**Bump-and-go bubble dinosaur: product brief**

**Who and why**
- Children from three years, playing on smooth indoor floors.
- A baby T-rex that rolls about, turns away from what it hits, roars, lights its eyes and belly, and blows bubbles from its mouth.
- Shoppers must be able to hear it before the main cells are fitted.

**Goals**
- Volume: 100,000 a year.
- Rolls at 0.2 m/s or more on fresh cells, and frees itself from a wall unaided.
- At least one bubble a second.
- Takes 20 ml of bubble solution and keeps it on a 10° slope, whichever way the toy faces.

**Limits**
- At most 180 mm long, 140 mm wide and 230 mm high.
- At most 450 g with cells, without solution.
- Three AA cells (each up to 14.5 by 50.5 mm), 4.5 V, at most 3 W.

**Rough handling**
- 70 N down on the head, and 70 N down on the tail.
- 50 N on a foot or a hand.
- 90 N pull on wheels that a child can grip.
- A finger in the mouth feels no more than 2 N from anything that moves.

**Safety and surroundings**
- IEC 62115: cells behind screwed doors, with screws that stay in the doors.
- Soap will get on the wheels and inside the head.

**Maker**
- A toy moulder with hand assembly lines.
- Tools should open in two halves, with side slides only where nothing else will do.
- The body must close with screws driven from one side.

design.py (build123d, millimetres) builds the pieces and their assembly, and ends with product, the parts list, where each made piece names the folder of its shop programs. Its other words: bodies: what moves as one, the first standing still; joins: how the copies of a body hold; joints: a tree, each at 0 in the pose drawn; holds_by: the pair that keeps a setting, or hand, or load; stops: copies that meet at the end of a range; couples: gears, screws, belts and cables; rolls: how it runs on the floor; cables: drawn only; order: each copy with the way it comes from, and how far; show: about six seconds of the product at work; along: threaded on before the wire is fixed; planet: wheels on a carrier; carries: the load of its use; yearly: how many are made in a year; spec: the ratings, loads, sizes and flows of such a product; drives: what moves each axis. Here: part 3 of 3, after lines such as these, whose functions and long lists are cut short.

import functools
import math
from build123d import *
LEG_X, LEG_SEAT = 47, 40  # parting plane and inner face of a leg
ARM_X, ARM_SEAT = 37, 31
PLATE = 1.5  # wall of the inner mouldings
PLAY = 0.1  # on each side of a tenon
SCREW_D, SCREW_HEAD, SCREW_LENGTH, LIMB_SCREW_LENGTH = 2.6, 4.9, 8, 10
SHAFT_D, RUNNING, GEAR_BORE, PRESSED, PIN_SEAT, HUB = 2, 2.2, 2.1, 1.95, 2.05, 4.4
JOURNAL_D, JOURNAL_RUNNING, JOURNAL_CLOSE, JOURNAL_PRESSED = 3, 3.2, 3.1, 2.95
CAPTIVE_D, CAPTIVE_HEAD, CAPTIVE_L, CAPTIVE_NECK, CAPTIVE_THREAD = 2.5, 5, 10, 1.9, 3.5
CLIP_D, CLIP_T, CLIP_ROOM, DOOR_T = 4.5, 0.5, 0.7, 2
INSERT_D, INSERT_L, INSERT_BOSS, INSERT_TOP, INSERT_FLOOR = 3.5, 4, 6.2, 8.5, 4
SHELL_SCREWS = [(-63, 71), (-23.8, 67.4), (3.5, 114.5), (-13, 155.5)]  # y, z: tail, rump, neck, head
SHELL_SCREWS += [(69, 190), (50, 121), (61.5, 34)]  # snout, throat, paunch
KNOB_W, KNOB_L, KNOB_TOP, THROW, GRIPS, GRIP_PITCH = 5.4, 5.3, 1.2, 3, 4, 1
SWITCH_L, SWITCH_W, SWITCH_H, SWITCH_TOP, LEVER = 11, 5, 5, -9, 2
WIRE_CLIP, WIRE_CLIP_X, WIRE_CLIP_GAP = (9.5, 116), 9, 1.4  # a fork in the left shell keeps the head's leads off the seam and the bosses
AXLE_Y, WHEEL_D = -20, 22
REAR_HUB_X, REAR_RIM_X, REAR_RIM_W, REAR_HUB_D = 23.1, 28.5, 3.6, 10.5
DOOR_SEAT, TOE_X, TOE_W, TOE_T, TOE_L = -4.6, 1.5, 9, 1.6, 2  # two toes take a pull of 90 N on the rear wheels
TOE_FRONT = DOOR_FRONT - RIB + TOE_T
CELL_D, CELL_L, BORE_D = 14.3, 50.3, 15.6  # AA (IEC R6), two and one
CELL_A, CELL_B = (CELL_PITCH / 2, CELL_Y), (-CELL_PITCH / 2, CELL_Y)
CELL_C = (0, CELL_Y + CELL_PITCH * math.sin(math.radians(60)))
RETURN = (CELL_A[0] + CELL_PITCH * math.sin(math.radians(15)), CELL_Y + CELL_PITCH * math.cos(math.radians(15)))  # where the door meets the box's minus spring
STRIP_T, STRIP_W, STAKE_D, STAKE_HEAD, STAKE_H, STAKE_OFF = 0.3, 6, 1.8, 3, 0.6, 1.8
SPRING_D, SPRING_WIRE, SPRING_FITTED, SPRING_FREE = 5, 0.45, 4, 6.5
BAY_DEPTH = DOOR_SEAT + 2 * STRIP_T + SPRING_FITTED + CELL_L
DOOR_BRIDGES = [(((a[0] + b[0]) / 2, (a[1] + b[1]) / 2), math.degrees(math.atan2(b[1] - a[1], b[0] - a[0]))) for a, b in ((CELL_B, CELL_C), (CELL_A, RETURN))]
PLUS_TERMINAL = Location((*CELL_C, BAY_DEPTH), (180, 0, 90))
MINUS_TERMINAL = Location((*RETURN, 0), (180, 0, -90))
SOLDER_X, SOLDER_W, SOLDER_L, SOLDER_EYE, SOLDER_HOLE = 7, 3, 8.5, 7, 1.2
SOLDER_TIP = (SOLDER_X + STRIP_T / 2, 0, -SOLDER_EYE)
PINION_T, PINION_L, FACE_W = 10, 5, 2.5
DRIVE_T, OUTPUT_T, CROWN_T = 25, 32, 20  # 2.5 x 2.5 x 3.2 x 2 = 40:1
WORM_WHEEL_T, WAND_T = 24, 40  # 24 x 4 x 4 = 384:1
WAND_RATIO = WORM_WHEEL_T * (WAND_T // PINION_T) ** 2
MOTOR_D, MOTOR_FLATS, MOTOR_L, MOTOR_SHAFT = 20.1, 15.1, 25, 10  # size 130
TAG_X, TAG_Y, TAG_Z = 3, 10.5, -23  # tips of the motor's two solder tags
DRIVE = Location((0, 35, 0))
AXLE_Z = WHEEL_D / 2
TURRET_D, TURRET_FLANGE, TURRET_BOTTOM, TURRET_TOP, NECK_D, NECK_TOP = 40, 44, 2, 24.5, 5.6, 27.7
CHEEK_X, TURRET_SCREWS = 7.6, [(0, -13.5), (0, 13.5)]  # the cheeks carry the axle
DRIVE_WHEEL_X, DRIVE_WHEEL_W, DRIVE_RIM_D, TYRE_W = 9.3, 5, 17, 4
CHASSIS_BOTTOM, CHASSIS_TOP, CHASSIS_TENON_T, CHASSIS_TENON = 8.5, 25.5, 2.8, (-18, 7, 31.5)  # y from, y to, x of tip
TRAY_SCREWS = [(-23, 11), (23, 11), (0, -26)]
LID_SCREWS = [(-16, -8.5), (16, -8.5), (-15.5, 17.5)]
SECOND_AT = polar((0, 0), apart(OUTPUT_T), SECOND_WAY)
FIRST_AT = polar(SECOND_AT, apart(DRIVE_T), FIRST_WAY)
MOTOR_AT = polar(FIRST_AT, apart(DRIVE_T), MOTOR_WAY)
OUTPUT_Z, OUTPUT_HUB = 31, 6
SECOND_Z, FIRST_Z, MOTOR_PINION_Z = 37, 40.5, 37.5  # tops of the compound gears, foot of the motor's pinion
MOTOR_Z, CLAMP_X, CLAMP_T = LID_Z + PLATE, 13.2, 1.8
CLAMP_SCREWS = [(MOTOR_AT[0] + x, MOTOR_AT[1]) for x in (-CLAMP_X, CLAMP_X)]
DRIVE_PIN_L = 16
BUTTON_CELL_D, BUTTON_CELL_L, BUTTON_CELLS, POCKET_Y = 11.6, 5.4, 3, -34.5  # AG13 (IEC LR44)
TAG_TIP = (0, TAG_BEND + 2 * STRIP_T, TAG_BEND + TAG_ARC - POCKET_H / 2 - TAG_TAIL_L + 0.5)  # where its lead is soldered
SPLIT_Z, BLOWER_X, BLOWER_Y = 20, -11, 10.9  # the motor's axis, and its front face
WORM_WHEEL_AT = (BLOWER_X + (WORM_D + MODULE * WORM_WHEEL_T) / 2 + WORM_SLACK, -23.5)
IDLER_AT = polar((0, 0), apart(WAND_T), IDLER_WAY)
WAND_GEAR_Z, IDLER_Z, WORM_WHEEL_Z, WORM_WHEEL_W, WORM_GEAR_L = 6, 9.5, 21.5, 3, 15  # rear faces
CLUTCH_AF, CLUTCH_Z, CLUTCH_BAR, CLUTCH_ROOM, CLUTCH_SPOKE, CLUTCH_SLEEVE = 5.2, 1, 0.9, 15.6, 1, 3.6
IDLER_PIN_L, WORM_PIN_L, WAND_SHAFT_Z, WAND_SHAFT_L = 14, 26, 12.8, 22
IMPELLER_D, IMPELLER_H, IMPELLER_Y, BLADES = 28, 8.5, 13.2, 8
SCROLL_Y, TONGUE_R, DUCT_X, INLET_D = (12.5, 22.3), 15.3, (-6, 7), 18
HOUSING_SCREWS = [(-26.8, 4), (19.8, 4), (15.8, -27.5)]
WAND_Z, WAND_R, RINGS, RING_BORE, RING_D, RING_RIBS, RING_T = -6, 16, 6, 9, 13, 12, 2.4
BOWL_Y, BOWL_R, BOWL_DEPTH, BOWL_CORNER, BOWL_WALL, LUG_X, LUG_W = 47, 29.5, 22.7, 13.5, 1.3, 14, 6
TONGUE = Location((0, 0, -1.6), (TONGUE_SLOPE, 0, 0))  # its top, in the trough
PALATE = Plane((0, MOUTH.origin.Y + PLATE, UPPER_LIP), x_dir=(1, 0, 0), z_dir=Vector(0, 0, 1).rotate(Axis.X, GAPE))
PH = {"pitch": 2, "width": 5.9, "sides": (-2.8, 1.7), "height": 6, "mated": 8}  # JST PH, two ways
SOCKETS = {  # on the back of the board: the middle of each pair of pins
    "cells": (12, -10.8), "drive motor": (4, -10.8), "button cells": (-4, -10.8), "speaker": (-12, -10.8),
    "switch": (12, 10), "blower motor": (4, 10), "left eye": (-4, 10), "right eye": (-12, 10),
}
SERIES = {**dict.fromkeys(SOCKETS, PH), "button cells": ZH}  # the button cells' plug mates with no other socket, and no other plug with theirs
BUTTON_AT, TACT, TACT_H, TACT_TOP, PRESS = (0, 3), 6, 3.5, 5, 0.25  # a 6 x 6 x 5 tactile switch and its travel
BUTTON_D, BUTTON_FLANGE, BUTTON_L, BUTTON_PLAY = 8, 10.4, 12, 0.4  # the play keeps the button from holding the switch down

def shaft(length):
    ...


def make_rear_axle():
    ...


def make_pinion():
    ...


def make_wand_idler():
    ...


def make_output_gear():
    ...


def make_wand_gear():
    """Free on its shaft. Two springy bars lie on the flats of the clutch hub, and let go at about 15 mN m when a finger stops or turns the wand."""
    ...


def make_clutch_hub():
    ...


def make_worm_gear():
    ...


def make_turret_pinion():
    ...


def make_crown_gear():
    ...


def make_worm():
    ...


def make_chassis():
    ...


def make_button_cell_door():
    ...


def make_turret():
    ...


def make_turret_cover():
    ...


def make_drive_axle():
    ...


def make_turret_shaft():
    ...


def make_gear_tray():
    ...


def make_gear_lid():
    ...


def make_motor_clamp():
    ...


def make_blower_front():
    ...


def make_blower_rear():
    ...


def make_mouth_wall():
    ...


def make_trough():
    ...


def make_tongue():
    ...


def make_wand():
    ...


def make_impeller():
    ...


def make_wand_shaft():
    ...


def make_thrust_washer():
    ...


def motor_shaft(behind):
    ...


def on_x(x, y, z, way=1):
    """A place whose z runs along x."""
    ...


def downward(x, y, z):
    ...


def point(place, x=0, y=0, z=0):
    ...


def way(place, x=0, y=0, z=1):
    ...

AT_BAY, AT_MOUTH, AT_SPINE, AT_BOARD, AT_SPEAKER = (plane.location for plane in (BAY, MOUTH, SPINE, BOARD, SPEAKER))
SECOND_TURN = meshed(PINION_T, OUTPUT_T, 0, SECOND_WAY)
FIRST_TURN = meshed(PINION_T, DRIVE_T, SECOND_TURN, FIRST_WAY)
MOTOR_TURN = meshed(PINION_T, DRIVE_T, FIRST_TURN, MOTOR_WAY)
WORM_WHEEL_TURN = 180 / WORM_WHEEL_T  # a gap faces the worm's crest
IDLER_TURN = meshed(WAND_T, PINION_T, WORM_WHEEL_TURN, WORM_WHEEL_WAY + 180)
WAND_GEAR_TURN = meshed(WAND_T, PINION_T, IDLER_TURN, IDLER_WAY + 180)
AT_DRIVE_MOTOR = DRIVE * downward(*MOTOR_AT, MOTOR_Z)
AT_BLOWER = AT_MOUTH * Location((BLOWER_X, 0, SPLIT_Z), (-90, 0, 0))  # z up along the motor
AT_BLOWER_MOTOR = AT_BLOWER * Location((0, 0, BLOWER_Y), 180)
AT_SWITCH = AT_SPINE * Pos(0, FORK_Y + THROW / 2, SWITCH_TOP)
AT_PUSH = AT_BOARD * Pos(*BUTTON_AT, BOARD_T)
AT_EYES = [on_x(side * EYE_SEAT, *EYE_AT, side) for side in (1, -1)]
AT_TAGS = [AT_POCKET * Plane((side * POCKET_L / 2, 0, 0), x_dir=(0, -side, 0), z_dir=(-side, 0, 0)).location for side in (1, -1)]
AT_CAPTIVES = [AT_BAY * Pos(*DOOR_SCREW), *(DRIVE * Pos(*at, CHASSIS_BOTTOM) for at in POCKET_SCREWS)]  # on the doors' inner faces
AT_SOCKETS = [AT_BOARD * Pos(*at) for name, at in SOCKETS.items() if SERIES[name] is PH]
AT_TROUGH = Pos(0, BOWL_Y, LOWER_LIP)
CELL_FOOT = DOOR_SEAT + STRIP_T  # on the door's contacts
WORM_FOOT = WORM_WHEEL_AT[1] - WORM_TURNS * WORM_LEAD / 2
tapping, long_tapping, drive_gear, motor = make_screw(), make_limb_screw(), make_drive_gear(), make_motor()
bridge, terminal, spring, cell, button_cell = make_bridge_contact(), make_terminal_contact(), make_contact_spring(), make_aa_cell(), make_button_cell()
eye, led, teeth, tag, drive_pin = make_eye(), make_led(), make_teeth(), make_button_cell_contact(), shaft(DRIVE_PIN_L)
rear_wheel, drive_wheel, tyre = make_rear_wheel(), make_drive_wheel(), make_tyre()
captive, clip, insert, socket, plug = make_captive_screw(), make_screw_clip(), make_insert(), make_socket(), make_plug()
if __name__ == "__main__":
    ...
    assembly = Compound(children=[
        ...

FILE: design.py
        *[AT_BAY * Location((*middle, DOOR_SEAT), angle) * bridge for middle, angle in DOOR_BRIDGES],  # Bridge contact
        *[AT_BAY * place * terminal for place in (PLUS_TERMINAL, MINUS_TERMINAL)],  # Terminal contact
        AT_BAY * downward(*CELL_B, BAY_DEPTH - STRIP_T) * spring,  # Contact spring-1
        AT_BAY * downward(*RETURN, -STRIP_T) * spring,  # Contact spring-2
        *[AT_BAY * Pos(*at, CELL_FOOT) * spring for at in (CELL_C, CELL_A)],  # Contact spring
        AT_TAGS[1] * Pos(0, 0, STRIP_T) * spring,  # Contact spring-5
        *[AT_BAY * Pos(*at, CELL_FOOT + SPRING_FITTED) * cell for at in (CELL_A, CELL_C)],  # AA cell
        AT_BAY * downward(*CELL_B, CELL_FOOT + CELL_L) * cell,  # AA cell-3
        on_x(0, AXLE_Y, AXLE_Z) * make_rear_axle(),  # Rear axle-1
        *[on_x(side * REAR_HUB_X, AXLE_Y, AXLE_Z, side) * rear_wheel for side in (1, -1)],  # Rear wheel
        DRIVE * make_chassis(),  # Chassis-1
        *[place * tag for place in AT_TAGS],  # Button cell contact
        *[AT_TAGS[0] * Pos(0, 0, STRIP_T + k * BUTTON_CELL_L) * button_cell for k in range(BUTTON_CELLS)],  # Button cell
        DRIVE * Pos(0, POCKET_Y, CHASSIS_BOTTOM) * make_button_cell_door(),  # Button cell door-1
        *[place * downward(0, 0, -DOOR_T) * captive for place in AT_CAPTIVES[1:]],  # Pocket screw
        DRIVE * make_turret(),  # Turret-1
        DRIVE * make_turret_cover(),  # Turret cover-1
        *[DRIVE * downward(*at, AXLE_Z - PLATE) * tapping for at in TURRET_SCREWS],  # Turret screw
        DRIVE * on_x(0, 0, AXLE_Z) * make_drive_axle(),  # Drive axle-1
        DRIVE * on_x(0, 0, AXLE_Z, -1) * Rot(0, 0, 180 / CROWN_T) * make_crown_gear(),  # Crown gear-1
        *[DRIVE * on_x(side * DRIVE_WHEEL_X, 0, AXLE_Z, side) * drive_wheel for side in (1, -1)],  # Drive wheel
        *[DRIVE * on_x(side * (DRIVE_WHEEL_X + DRIVE_WHEEL_W - TYRE_W), 0, AXLE_Z, side) * tyre for side in (1, -1)],  # Tyre
        DRIVE * make_turret_shaft(),  # Turret shaft-1
        DRIVE * Pos(0, 0, AXLE_Z) * make_turret_pinion(),  # Turret pinion-1
        DRIVE * Pos(0, 0, NECK_TOP) * make_thrust_washer(),  # Thrust washer-1
        DRIVE * downward(0, 0, OUTPUT_Z) * make_output_gear(),  # Output gear-1
        DRIVE * Location((*FIRST_AT, FIRST_Z), FIRST_TURN) * drive_gear,  # Drive gear-1
        DRIVE * Location((*SECOND_AT, SECOND_Z), SECOND_TURN) * drive_gear,  # Drive gear-2
        *[DRIVE * Pos(*at, CHASSIS_TOP + PLATE) * drive_pin for at in (FIRST_AT, SECOND_AT)],  # Drive pin
        DRIVE * make_gear_tray(),  # Gear tray-1
        *[DRIVE * Pos(*at, CHASSIS_TOP + PLATE) * tapping for at in TRAY_SCREWS],  # Tray screw
        DRIVE * make_gear_lid(),  # Gear lid-1
        *[DRIVE * Pos(*at, MOTOR_Z) * tapping for at in LID_SCREWS],  # Lid screw
        AT_DRIVE_MOTOR * motor,  # Drive motor-1
        AT_DRIVE_MOTOR * motor_shaft(MOTOR_L + 3),  # Drive motor shaft-1
        DRIVE * Location((*MOTOR_AT, MOTOR_PINION_Z), MOTOR_TURN) * make_pinion(),  # Pinion-1
        DRIVE * Pos(*MOTOR_AT, MOTOR_Z + MOTOR_L) * make_motor_clamp(),  # Motor clamp-1
        *[DRIVE * Pos(*at, MOTOR_Z + MOTOR_L + CLAMP_T) * tapping for at in CLAMP_SCREWS],  # Clamp screw
        AT_MOUTH * make_mouth_wall(),  # Mouth wall-1
        AT_MOUTH * make_blower_front(),  # Blower front-1
        AT_MOUTH * make_blower_rear(),  # Blower rear-1
        *[AT_MOUTH * Pos(*at, SPLIT_Z + PLATE) * long_tapping for at in HOUSING_SCREWS],  # Blower screw
        AT_BLOWER_MOTOR * motor,  # Blower motor-1
        AT_BLOWER_MOTOR * motor_shaft(BLOWER_Y - WORM_FOOT - 0.5),  # Blower motor shaft-1
        AT_BLOWER * Pos(0, 0, IMPELLER_Y) * make_impeller(),  # Impeller-1
        AT_BLOWER * Pos(0, 0, WORM_FOOT) * make_worm(),  # Worm-1
        AT_MOUTH * Location((*WORM_WHEEL_AT, WORM_WHEEL_Z), WORM_WHEEL_TURN) * make_worm_gear(),  # Worm gear-1
        AT_MOUTH * Pos(*WORM_WHEEL_AT, 0) * shaft(WORM_PIN_L),  # Worm pin-1
        AT_MOUTH * Location((*IDLER_AT, IDLER_Z), IDLER_TURN) * make_wand_idler(),  # Wand idler-1
        AT_MOUTH * Pos(*IDLER_AT, 0) * shaft(IDLER_PIN_L),  # Idler pin-1
        AT_MOUTH * Location((0, 0, WAND_GEAR_Z), WAND_GEAR_TURN) * make_wand_gear(),  # Wand gear-1
        AT_MOUTH * Location((0, 0, WAND_GEAR_Z - CLUTCH_SPOKE - PLAY), WAND_GEAR_TURN) * make_clutch_hub(),  # Clutch hub-1
        AT_MOUTH * downward(0, 0, WAND_SHAFT_Z) * make_wand_shaft(),  # Wand shaft-1
        AT_MOUTH * Pos(0, 0, WAND_Z) * make_wand(),  # Wand-1
        AT_TROUGH * make_trough(),  # Trough-1
        AT_TROUGH * TONGUE * make_tongue(),  # Tongue-1
        AT_TROUGH * teeth,  # Teeth-1
        PALATE.location * Location((0, BOWL_Y - PALATE.origin.Y, 0), (0, 180, 0)) * teeth,  # Teeth-2
    ])

# ---------------------------------------------------------------- the product
GREEN, BLACK, WHITE, RED = "#8fd11c plastic", "black plastic", "white plastic", "#d9483b plastic"
UP, DOWN, RIGHT, LEFT, AHEAD, BACK = [0, 0, 1], [0, 0, -1], [1, 0, 0], [-1, 0, 0], [0, 1, 0], [0, -1, 0]
OUT_OF_BAY, INTO_BAY = way(AT_BAY, z=-1), way(AT_BAY)
DRIVE_MOTOR = "DC motor size 130 with a knurled shaft, 4.5 V 0.3 A, 9600 rpm, 0.8 mN m"
BLOWER_MOTOR = "DC motor size 130 with two knurled shaft ends, 4.5 V 0.2 A, 7700 rpm, 0.5 mN m"
SLIDE_SWITCH, PUSH_SWITCH = "slide switch SPDT 30 V 1 A, 3 mm throw", "tactile push switch 6 x 6 x 5, 12 V 50 mA, sprung, 0.25 mm travel"
CAPTIVE_SCREW = {
    "bought": f"captive pan head screw M{CAPTIVE_D} x {CAPTIVE_L}, necked to {CAPTIVE_NECK}", "material": "steel", "finish": "zinc steel", "grams": 0.5,
    "threads": [{"male": True, "d": CAPTIVE_D, "pitch": 0.45, "from": [0, 0, CAPTIVE_THREAD - CAPTIVE_L], "to": [0, 0, -CAPTIVE_L]}],
}

MOULDED = {
    ("ABS", GREEN): ["Left shell", "Right shell", "Crown", "Right leg", "Right inner leg", "Left leg", "Left inner leg", "Right arm", "Right inner arm", "Left arm",
                     "Left inner arm", "Slider", "Battery box", "Battery door", "Chassis", "Button cell door", "Turret", "Turret cover"],
    ("ABS", "#eef0a0 translucent plastic"): ["Belly"],
    ("ABS", "#f5b01e translucent plastic"): ["Eye"],
    ("ABS", RED): ["Mouth wall", "Trough", "Tongue", "Demo button"],
    ("ABS", WHITE): ["Teeth"],
    ("ABS", BLACK): ["Gear tray", "Gear lid", "Motor clamp", "Blower front", "Blower rear"],
    ("acetal (POM)", WHITE): ["Drive gear", "Crown gear", "Worm", "Wand idler", "Clutch hub"],
    ("PA6", "#e8e0c8 plastic"): ["Pinion", "Turret pinion", "Output gear", "Worm gear", "Wand gear"],
    ("PP", "#f7c51e plastic"): ["Wand", "Impeller"],
    ("PP", GREEN): ["Rear wheel"],  # the wheels roll through soap, which doesn't crack a stretched hub of PP
    ("PP", BLACK): ["Drive wheel"],
    ("TPE", "black rubber"): ["Tyre"],
}
METAL = {
    "cold-heading steel C10C": ["Rear axle", "Drive axle", "Turret shaft", "Wand shaft"],
    "steel DC01": ["Bridge contact", "Terminal contact", "Button cell contact"],
    "spring steel": ["Contact spring"],
}
# Each spring is soldered to its contact before that goes into the plastic.
SPRUNG = [(f"Contact spring-{k + 1}", plate) for k, plate in enumerate(("Bridge contact-1", "Terminal contact-2", "Bridge contact-2", "Bridge contact-3", "Button cell contact-2"))]


def made(name, material, finish):
    return {"folder": name.lower().replace(" ", "_"), "material": material, "finish": finish, **({"set": True} if name in ("Battery box", "Battery door", "Button cell contact") else {})}


def copies(name, count):
    return [f"{name}-{k + 1}" for k in range(count)]


def hinge(name, on, place, axis):
    return {"name": name, "type": "hinge", "on": on, "moves": name, "at": point(place), "axis": axis}


def put(names, direction=None, travel=30, **more):
    return {"put": [names] if isinstance(names, str) else names, **({"from": direction, "travel": travel} if direction else {}), **more}


def group(name, *steps):
    return {"group": name, "steps": list(steps)}


def shell_steps(side, k, out, inward):
    """A shell takes its eye from inside, and its limbs from outside."""
    limbs = [group(f"{side} {limb}".lower(), put(f"{side} {limb}-1"), put(f"{side} inner {limb}-1", inward, 15)) for limb in ("leg", "arm")]
    return [*limbs, group(
        f"{side} half".lower(), put(f"{side} shell-1"), put(f"Eye-{k}", inward, 45), put(f"Eye lamp-{k}", inward, 45),
        put(f"@{side} leg".lower(), out, 15), put(f"@{side} arm".lower(), out, 20), put(copies("Limb screw", 4 * k)[-4:], inward, 55))]


def wire(colour, *points):
    """A stranded lead, AWG 26, through points on the frame."""
    ways = [[round(v, 3) for v in (Vector(points[min(k + 1, len(points) - 1)]) - Vector(points[max(k - 1, 0)])).normalized()] for k in range(len(points))]
    return {"d": 1, "finish": f"{colour} plastic", "through": [["frame", list(p), w] for p, w in zip(points, ways)]}


def leads(socket, colours, route, ends):
    """Two leads from a plug on the board, side by side along a route, each then on to its own end."""
    (x, y), series = SOCKETS[socket], SERIES[socket]
    return [
        wire(colour, *(point(AT_BOARD, x + side * series["pitch"] / 2, y, -series["mated"] - z) for z in (0, 3)), *([px - side * 0.6, py, pz] for px, py, pz in route), *end)
        for side, colour, end in zip((-1, 1), colours, ends)
    ]


def through_clip(k):
    """The way of the head's k-th pair of leads through the fork in the neck."""
    x, (y, z) = -WIRE_CLIP_X - 2 - 2.5 * k, WIRE_CLIP
    return [(x, y + 5, z - 9), (x, y, z - 3), (x, y, z), (x, y, z + 2.5), (x, y - 2, z + 9)]


def lug_end(place):
    """The last stretch of a lead, to a terminal's solder lug."""
    return [point(AT_BAY * place * Pos(0, 0, -out), *SOLDER_TIP) for out in (6, 0)]


def motor_ends(place):
    return [[point(place, side * TAG_X, TAG_Y + out, TAG_Z) for out in (4, 0)] for side in (1, -1)]


ALL_SOCKETS, ALL_PLUGS = [*copies("Socket", len(AT_SOCKETS)), "Demo socket-1"], [*copies("Plug", len(AT_SOCKETS)), "Demo plug-1"]

product = {
    "name": "Bump-and-go bubble dinosaur",
    "yearly": 100000,
    "pieces": {
        **{name: made(name, *kind) for kind, names in MOULDED.items() for name in names},
        **{name: made(name, material, "nickel steel") for material, names in METAL.items() for name in names},
        "Sound board": made("Sound board", "FR4", "green plastic"),
        **{f"{name} screw": {"bought": f"TAPPING {SCREW_D}x{SCREW_LENGTH}"} for name in ("Shell", "Board", "Turret", "Tray", "Lid", "Clamp")},
        **{f"{name} screw": {"bought": f"TAPPING {SCREW_D}x{LIMB_SCREW_LENGTH}"} for name in ("Limb", "Blower")},
        **{f"{name} pin": {"bought": f"ISO2338 {SHAFT_D}x{length}"} for name, length in (("Drive", DRIVE_PIN_L), ("Idler", IDLER_PIN_L), ("Worm", WORM_PIN_L))},
        **{f"{name} screw": CAPTIVE_SCREW for name in ("Door", "Pocket")},
        "Screw clip": {"bought": f"DIN6799 {CAPTIVE_NECK}"},
        "Insert": {"bought": f"INSERT M{CAPTIVE_D}x{INSERT_L}"},
        "Thrust washer": {"bought": f"ISO7089 M{JOURNAL_D}"},
        "Socket": {"bought": "header JST B2B-PH-K-S, 2 ways, 2 A", "material": "PA6", "finish": WHITE, "grams": 0.15},
        "Plug": {"bought": "keyed plug JST PHR-2 with crimp contacts, 2 A", "material": "PA6", "finish": WHITE, "grams": 0.15},
        "Demo socket": {"bought": "header JST B2B-ZR-3.4, 2 ways, 1 A", "material": "PA6", "finish": WHITE, "grams": 0.1},
        "Demo plug": {"bought": "keyed plug JST ZHR-2 with crimp contacts, 1 A", "material": "PA6", "finish": WHITE, "grams": 0.05},
        "AA cell": {"bought": "CELL AA"},
        "Eye lamp": {"bought": "LED 5"},
        "Button cell": {"bought": "button cell AG13 (LR44) 1.5 V", "material": "steel", "finish": "nickel steel", "grams": 2},
        "Drive motor": {"bought": DRIVE_MOTOR, "material": "steel", "finish": "zinc steel", "grams": 16},
        "Drive motor shaft": {"bought": DRIVE_MOTOR, "material": "steel", "finish": "steel", "grams": 1},
        "Blower motor": {"bought": BLOWER_MOTOR, "material": "steel", "finish": "zinc steel", "grams": 16},
        "Blower motor shaft": {"bought": BLOWER_MOTOR, "material": "steel", "finish": "steel", "grams": 1},
        "Speaker": {"bought": "speaker 27 mm, 32 ohm 0.25 W", "material": "steel", "finish": BLACK, "grams": 6},
        "Slide switch": {"bought": SLIDE_SWITCH, "material": "steel", "finish": "zinc steel", "grams": 0.7},
        "Slide switch lever": {"bought": SLIDE_SWITCH, "material": "PA6", "finish": BLACK, "grams": 0.1},
        "Push switch": {"bought": PUSH_SWITCH, "material": "PA6", "finish": BLACK, "grams": 0.2},
        "Push switch plunger": {"bought": PUSH_SWITCH, "material": "PA6", "finish": BLACK, "grams": 0.05},
    },
    "bodies": {
        "frame": ["Left shell-1"],
        "turret": ["Turret-1", "Turret cover-1", *copies("Turret screw", 2)],
        "drive axle": ["Drive axle-1", "Crown gear-1", *copies("Drive wheel", 2), *copies("Tyre", 2)],
        "turret shaft": ["Turret shaft-1", "Turret pinion-1", "Output gear-1"],
        "second gear": ["Drive gear-2"],
        "first gear": ["Drive gear-1"],
        "drive rotor": ["Drive motor shaft-1", "Pinion-1"],
        "rear axle": ["Rear axle-1", *copies("Rear wheel", 2)],
        "wand": ["Wand shaft-1", "Clutch hub-1", "Wand gear-1", "Wand-1"],  # the gear slips round the hub when the wand is stopped
        "wand idler": ["Wand idler-1"],
        "worm gear": ["Worm gear-1"],
        "blower": ["Blower motor shaft-1", "Impeller-1", "Worm-1"],
        "slider": ["Slider-1", "Slide switch lever-1"],  # the lever only stands in the slider's fork
        "button": ["Demo button-1", "Push switch plunger-1"],  # the button only rests on the plunger, and takes up its play alone
    },
    "joins": [
        *([f"{side} {limb}-1", f"{side} inner {limb}-1", "glue"] for side in ("Left", "Right") for limb in ("leg", "arm")),
        ["Eye-1", "Right shell-1", "glue"], ["Eye-2", "Left shell-1", "glue"], ["Eye lamp-1", "Eye-1", "glue"], ["Eye lamp-2", "Eye-2", "glue"],
        ["Trough-1", "Mouth wall-1", "glue"], ["Tongue-1", "Trough-1", "glue"], ["Teeth-1", "Trough-1", "glue"], ["Teeth-2", "Mouth wall-1", "glue"],
        *([name, "Sound board-1", "solder"] for name in ("Push switch-1", *ALL_SOCKETS)),
        *([*names, "press"] for names in zip(ALL_PLUGS, ALL_SOCKETS)),
        *([*names, "press"] for names in zip(copies("Insert", 3), ("Battery box-1", "Chassis-1", "Chassis-1"))),
        *(["Battery box-1", name, "stake"] for name in ("Bridge contact-1", *copies("Terminal contact", 2))),
        *(["Battery door-1", name, "stake"] for name in ("Bridge contact-2", "Bridge contact-3")),
        *([coil, plate, "solder"] for coil, plate in SPRUNG),
        *([name, "Rear axle-1", "press"] for name in copies("Rear wheel", 2)),
        *([name, "Drive axle-1", "press"] for name in ("Crown gear-1", *copies("Drive wheel", 2))),
        *([*names, "press"] for names in zip(copies("Tyre", 2), copies("Drive wheel", 2))),  # the tyres are stretched on
        ["Turret pinion-1", "Turret shaft-1", "press"], ["Output gear-1", "Turret shaft-1", "press"], ["Pinion-1", "Drive motor shaft-1", "press"],
        ["Clutch hub-1", "Wand shaft-1", "press"], ["Wand-1", "Wand shaft-1", "press"],
        ["Impeller-1", "Blower motor shaft-1", "press"], ["Worm-1", "Blower motor shaft-1", "press"],
    ],
    "joints": [
        hinge("turret", "frame", DRIVE * Pos(0, 0, TURRET_TOP), UP),
        hinge("drive axle", "turret", DRIVE * Pos(0, 0, AXLE_Z), LEFT),
        hinge("turret shaft", "frame", DRIVE * Pos(0, 0, OUTPUT_Z), UP),
        hinge("second gear", "frame", DRIVE * Pos(*SECOND_AT, SECOND_Z), UP),
        hinge("first gear", "frame", DRIVE * Pos(*FIRST_AT, FIRST_Z), UP),
        hinge("drive rotor", "frame", AT_DRIVE_MOTOR, UP),
        hinge("rear axle", "frame", Pos(0, AXLE_Y, AXLE_Z), LEFT),
        hinge("wand", "frame", AT_MOUTH, BACK),
        hinge("wand idler", "frame", AT_MOUTH * Pos(*IDLER_AT, IDLER_Z), BACK),
        hinge("worm gear", "frame", AT_MOUTH * Pos(*WORM_WHEEL_AT, WORM_WHEEL_Z), BACK),
        hinge("blower", "frame", AT_BLOWER, UP),
        {"name": "slider", "type": "slide", "on": "frame", "moves": "slider", "at": point(AT_SPINE), "axis": way(AT_SPINE, y=1, z=0), "range": [0, THROW],
         "holds_by": ["Slide switch lever-1", "Slide switch-1"]},
        {"name": "button", "type": "slide", "on": "frame", "moves": "button", "at": point(AT_PUSH), "axis": BACK, "range": [-BUTTON_PLAY, PRESS],
         "holds_by": "hand"},  # the switch's own spring brings it back to 0
    ],
    "stops": [
        {"joint": "slider", "at": 0, "between": ["Slide switch lever-1", "Slide switch-1"]},
        {"joint": "slider", "at": THROW, "between": ["Slide switch lever-1", "Slide switch-1"]},
        {"joint": "button", "at": -BUTTON_PLAY, "between": ["Demo button-1", "Belly-1"]},
        {"joint": "button", "at": PRESS, "between": ["Push switch plunger-1", "Push switch-1"]},
    ],
    "couples": [
        {"follows": "turret shaft", "drive": "drive axle", "ratio": -CROWN_T / PINION_T, "between": ["Turret pinion-1", "Crown gear-1"], "planet": True},
        {"follows": "second gear", "drive": "turret shaft", "ratio": -OUTPUT_T / PINION_T, "between": ["Drive gear-2", "Output gear-1"]},
        {"follows": "first gear", "drive": "second gear", "ratio": -DRIVE_T / PINION_T, "between": ["Drive gear-1", "Drive gear-2"]},
        {"follows": "drive rotor", "drive": "first gear", "ratio": -DRIVE_T / PINION_T, "between": ["Pinion-1", "Drive gear-1"]},
        {"follows": "worm gear", "drive": "blower", "ratio": 1 / WORM_WHEEL_T, "between": ["Worm gear-1", "Worm-1"]},
        {"follows": "wand idler", "drive": "worm gear", "ratio": -PINION_T / WAND_T, "between": ["Wand idler-1", "Worm gear-1"]},
        {"follows": "wand", "drive": "wand idler", "ratio": -PINION_T / WAND_T, "between": ["Wand gear-1", "Wand idler-1"]},
    ],
    # The turret and the drive axle share one motor as a differential. Rolling, the two tyres on their one axle hold the turret straight. At an obstacle both skid,
    # so neither holds it any more, and the pinion's torque carries it round until the toy can roll away.
    # The wand takes its turn from the blower's motor, through the worm.
    "drives": [
        {"joint": "drive axle", "by": ["Drive motor-1", "Drive motor shaft-1"], "rated": 0.018, "peak": 0.09, "speed": 1440},
        {"joint": "blower", "by": ["Blower motor-1", "Blower motor shaft-1"], "rated": 0.0005, "peak": 0.003, "speed": 46000},
    ],
    "carries": [{"on": ["Trough-1"], "newtons": 0.3}],  # bubble solution: 15 ml covers a ring, the fill is 20 ml, and 24 ml is brim-full
    "rolls": {"along": AHEAD, "wheels": [["drive axle", "Tyre-1"], ["rear axle", "Rear wheel-1"]], "driven_by": "drive axle"},
    # Supply rails
    #   4.5 V, 0.55 A (0.62 A in peaks of sound): three AA cells, through a resettable fuse of 0.75 A against short circuits and the slide switch, which is the only stop.
    #     drive motor, 0.3 A: from the switched rail through its own resettable fuse, which holds 0.35 A and trips by 0.7 A; stalled it draws 0.9 A.
    #     blower motor, 0.2 A: likewise, through one that holds 0.25 A and trips by 0.5 A; stalled it draws 0.6 A.
    #   4.2 V, 0.05 A (0.12 A in peaks): the sound chip, through one diode from the switched rail; or 3.7 V, 0.04 A through another from the three AG13 cells.
    #     speaker: a transistor on its sound output, with 15 ohm in series (0.23 W in the 32 ohm coil if the output sticks) and a freewheel diode;
    #     eye lamps and belly lamp: its two lamp outputs; demonstration button: its trigger input, on the board.
    # Each pair of leads is soldered to its unit on the bench, and ends in a keyed plug on the back of the board. The right eye's pair hangs in a loop,
    # which lets the right shell lie 50 mm off. A dab of hot-melt glue relieves each soldered end,
    # and another fills each slot where a contact leaves its cell bay; they aren't drawn
    "cables": [
        *leads("cells", ("black", "red"), [(-12, 31, 78)], [
            [(-11, 26, 70), (0, 25, 58), (10, 16, 48), point(AT_BAY, RETURN[0], RETURN[1] + SOLDER_X + 1, 26), *lug_end(MINUS_TERMINAL)],
            [(-8, 24, 81), (-2, 20, 80.5), *lug_end(PLUS_TERMINAL)]]),
        *leads("button cells", ("orange", "black"), [(4, 31, 77), (-3, 26, 64), (-8, 19, 48), (-8, 11, 40)], [
            [(0, 9, 39.5), (9, 4, 36), point(AT_TAGS[0] * Pos(0, 5), *TAG_TIP), point(AT_TAGS[0], *TAG_TIP)],
            [(-10, 3, 37.5), point(AT_TAGS[1] * Pos(0, 5), *TAG_TIP), point(AT_TAGS[1], *TAG_TIP)]]),
        *leads("drive motor", ("blue", "red"), [(-4, 30, 77), (-3, 26.5, 72)], motor_ends(AT_DRIVE_MOTOR)),
        *leads("speaker", ("white", "white"), [(11, 28, 81), (2, 8, 87)], [[point(AT_SPEAKER, x, 8, z) for z in (-8, -3.8)] for x in (3, -3)]),
        *leads("switch", ("red", "red"), [(-11, 30, 98), (-3, 18, 95)], [[point(AT_SWITCH, 0, y, -SWITCH_H - z) for z in (8, 3.5)] for y in (0, THROW)]),
        *leads("blower motor", ("blue", "yellow"), [(-7, 29, 101), *through_clip(2), (-12, 2, 135)], motor_ends(AT_BLOWER_MOTOR)[::-1]),
        *leads("left eye", ("green", "black"), [(0, 28, 101), *through_clip(1), (-10, -2, 138), (-12, -3, 168), (-16, 4, 181)],
               [[point(AT_EYES[1], 0, y, z) for z in (-9, -5)] for y in (1.25, -1.25)]),
        *leads("right eye", ("green", "black"), [(8, 27, 101), *through_clip(0), (-6, -1, 138), (-6, -3, 166), (-1, -3, 173), (4, -3, 166), (5, -3, 148), (10, -3, 142), (15, -3, 148), (15, 2, 168), (16, 12, 180)],
               [[point(AT_EYES[0], 0, y, z) for z in (-9, -5)] for y in (-1.25, 1.25)]),
    ],
    # Gears, journals and the thrust washer are greased before their covers go on, which is no step here
    "order": [
        group("spindle", put("Turret shaft-1"), put("Turret pinion-1", DOWN, 10)),
        group(
            "drive axle", put("Drive axle-1"), put("Crown gear-1", LEFT), put("Drive wheel-1", RIGHT, 10), put("Drive wheel-2", LEFT, 10),
            put("Tyre-1", RIGHT, 10), put("Tyre-2", LEFT, 10)),
        group(  # the output gear is pressed on to its shoulder while the turret is open, and an anvil reaches the shaft's foot
            "turret", put("Turret-1"), put("@spindle", DOWN, 40), put("Thrust washer-1", UP), put("Gear tray-1", UP), put("Output gear-1", UP),
            put("@drive axle", DOWN), put("Turret cover-1", DOWN), put(copies("Turret screw", 2), DOWN)),
        group(  # the pinion is pressed on with the motor in the lid, so it never passes the hole
            "motor lid", put("Gear lid-1"), put(["Drive motor-1", "Drive motor shaft-1"], UP, 45), put("Motor clamp-1", UP), put(copies("Clamp screw", 2), UP), put("Pinion-1", DOWN, 12)),
        *(group(f"sprung contact {k + 1}", put(plate), put(coil, side, 10))
          for k, ((coil, plate), side) in enumerate(zip(SPRUNG, (OUT_OF_BAY, OUT_OF_BAY, INTO_BAY, INTO_BAY, RIGHT)))),
        group(
            "drive unit", put("Chassis-1"), put(["Insert-2", "Insert-3"], UP), put("Button cell contact-1", DOWN), put("@sprung contact 5", DOWN), put("@turret", UP), put(copies("Tray screw", 3), UP),
            put(copies("Drive pin", 2), UP), put("Drive gear-2", UP), put("Drive gear-1", UP), put("@motor lid", UP), put(copies("Lid screw", 3), UP, 40)),
        group("box", put("Battery box-1"), put("Insert-1", INTO_BAY, 60), *(put(name, OUT_OF_BAY, 70) for name in ("Terminal contact-1", "@sprung contact 1", "@sprung contact 2"))),
        group(
            "door", put("Battery door-1"), put("@sprung contact 3", INTO_BAY, 15), put("@sprung contact 4", INTO_BAY, 15),
            put("Rear axle-1", RIGHT, 60), put("Rear wheel-1", RIGHT, 15), put("Rear wheel-2", LEFT, 15),
            put("Door screw-1", OUT_OF_BAY, 20), put("Screw clip-1", path=[way(AT_BAY, z=3), [-20, 0, 0]])),
        group("pocket door", put("Button cell door-1"), put(copies("Pocket screw", 2), DOWN, 15), put(["Screw clip-2", "Screw clip-3"], path=[[0, 0, 2], [-10, 0, 0]])),
        group("trough", put("Trough-1"), put("Tongue-1", UP, 10)),
        group("wand shaft", put("Wand shaft-1"), put("Clutch hub-1", BACK, 15), put("Wand gear-1", BACK, 15)),
        group("blower motor", put(["Blower motor-1", "Blower motor shaft-1"]), put("Impeller-1", UP, 15), put("Worm-1", DOWN, 15)),
        group(
            "bubble unit", put("Mouth wall-1"), put(["Idler pin-1", "Worm pin-1"], BACK), put("@wand shaft", BACK), put("Wand idler-1", BACK), put("Blower front-1", BACK),
            put("Worm gear-1", BACK), put("@blower motor", BACK), put("Blower rear-1", BACK), put(copies("Blower screw", 3), BACK), put("Wand-1", AHEAD, 40),
            put("Teeth-2", path=[[0, 0, -1], [0, 40, 0]]), put("@trough", path=[[0, PLATE + PLAY, 0], [0, 0, -25]]), put("Teeth-1", path=[[0, 0, 3], [0, 40, 0]])),
        group("board", put("Sound board-1"), put(["Push switch-1", "Push switch plunger-1"], AHEAD, 10), put(ALL_SOCKETS, BACK, 10)),
        group("belly", put("Belly-1"), put("Demo button-1", BACK), put("@board", BACK), put(copies("Board screw", 2), BACK)),
        group("switch", put(["Slide switch-1", "Slide switch lever-1"]), put("Slider-1", way(AT_SPINE), 10)),
        *shell_steps("Left", 2, LEFT, RIGHT),
        *shell_steps("Right", 1, RIGHT, LEFT),
        put("@left half"),
        *(put(name, RIGHT, 45) for name in ("@drive unit", "@box", "@belly", "@bubble unit", "Speaker-1", "@switch", "Crown-1")),
        put(ALL_PLUGS, path=[[0, -PH["mated"], 0], [45, 0, 0]]),
        put("@right half", RIGHT, 45),
        put(copies("Shell screw", len(SHELL_SCREWS)), RIGHT, 60),
        *(put(name, DOWN, 15) for name in (*copies("Button cell", BUTTON_CELLS), "@pocket door")),
        put(copies("AA cell", 3), OUT_OF_BAY, 60),
        put("@door", turn={"at": point(AT_BAY, 0, TOE_FRONT + 0.2), "axis": RIGHT, "angle": 20}, path=[way(AT_BAY, y=-3, z=0), way(AT_BAY, z=-20)]),
    ],
    "show": [
        {"move": {"slider": THROW}, "seconds": 0.5},
        {"light": True, "seconds": 0.3},
        {"move": {"drive axle": 900, "blower": 180 * WAND_RATIO}, "seconds": 2, "steady": True},
        {"move": {"turret": 360, "blower": 330 * WAND_RATIO}, "seconds": 1.5, "steady": True},
        {"move": {"drive axle": 1800, "blower": 510 * WAND_RATIO}, "seconds": 2, "steady": True},
    ],
    # The mass is an estimate: 320 g and three AA cells.
    "spec": {
        "size": [115, 160, 215], "grams": 390, "volts": 4.5, "watts": 3,
        "loads": [  # a child leans on the head, and pulls at a foot, a hand, the tail or the rear axle
            {"on": "Crown-1", "newtons": 70, "way": DOWN},
            {"on": "Right leg-1", "newtons": 50, "way": RIGHT, "at": [LEG_X + 8, 31, 15]},
            {"on": "Right arm-1", "newtons": 50, "way": DOWN, "at": [ARM_X + 3, 67, 102]},
            {"on": "Left shell-1", "newtons": 70, "way": DOWN, "at": [-2, -70, 80]},
            {"on": "Battery door-1", "newtons": 90, "way": OUT_OF_BAY, "at": [0, AXLE_Y, AXLE_Z]},
        ],
        "flows": [{"of": "air", "bar": 0.001, "in": point(AT_BLOWER, z=SCROLL_Y[1] + PLATE / 2), "out": point(AT_MOUTH, sum(DUCT_X) / 2, WAND_R, -PLATE / 2), "bore": 3}],
    },
}
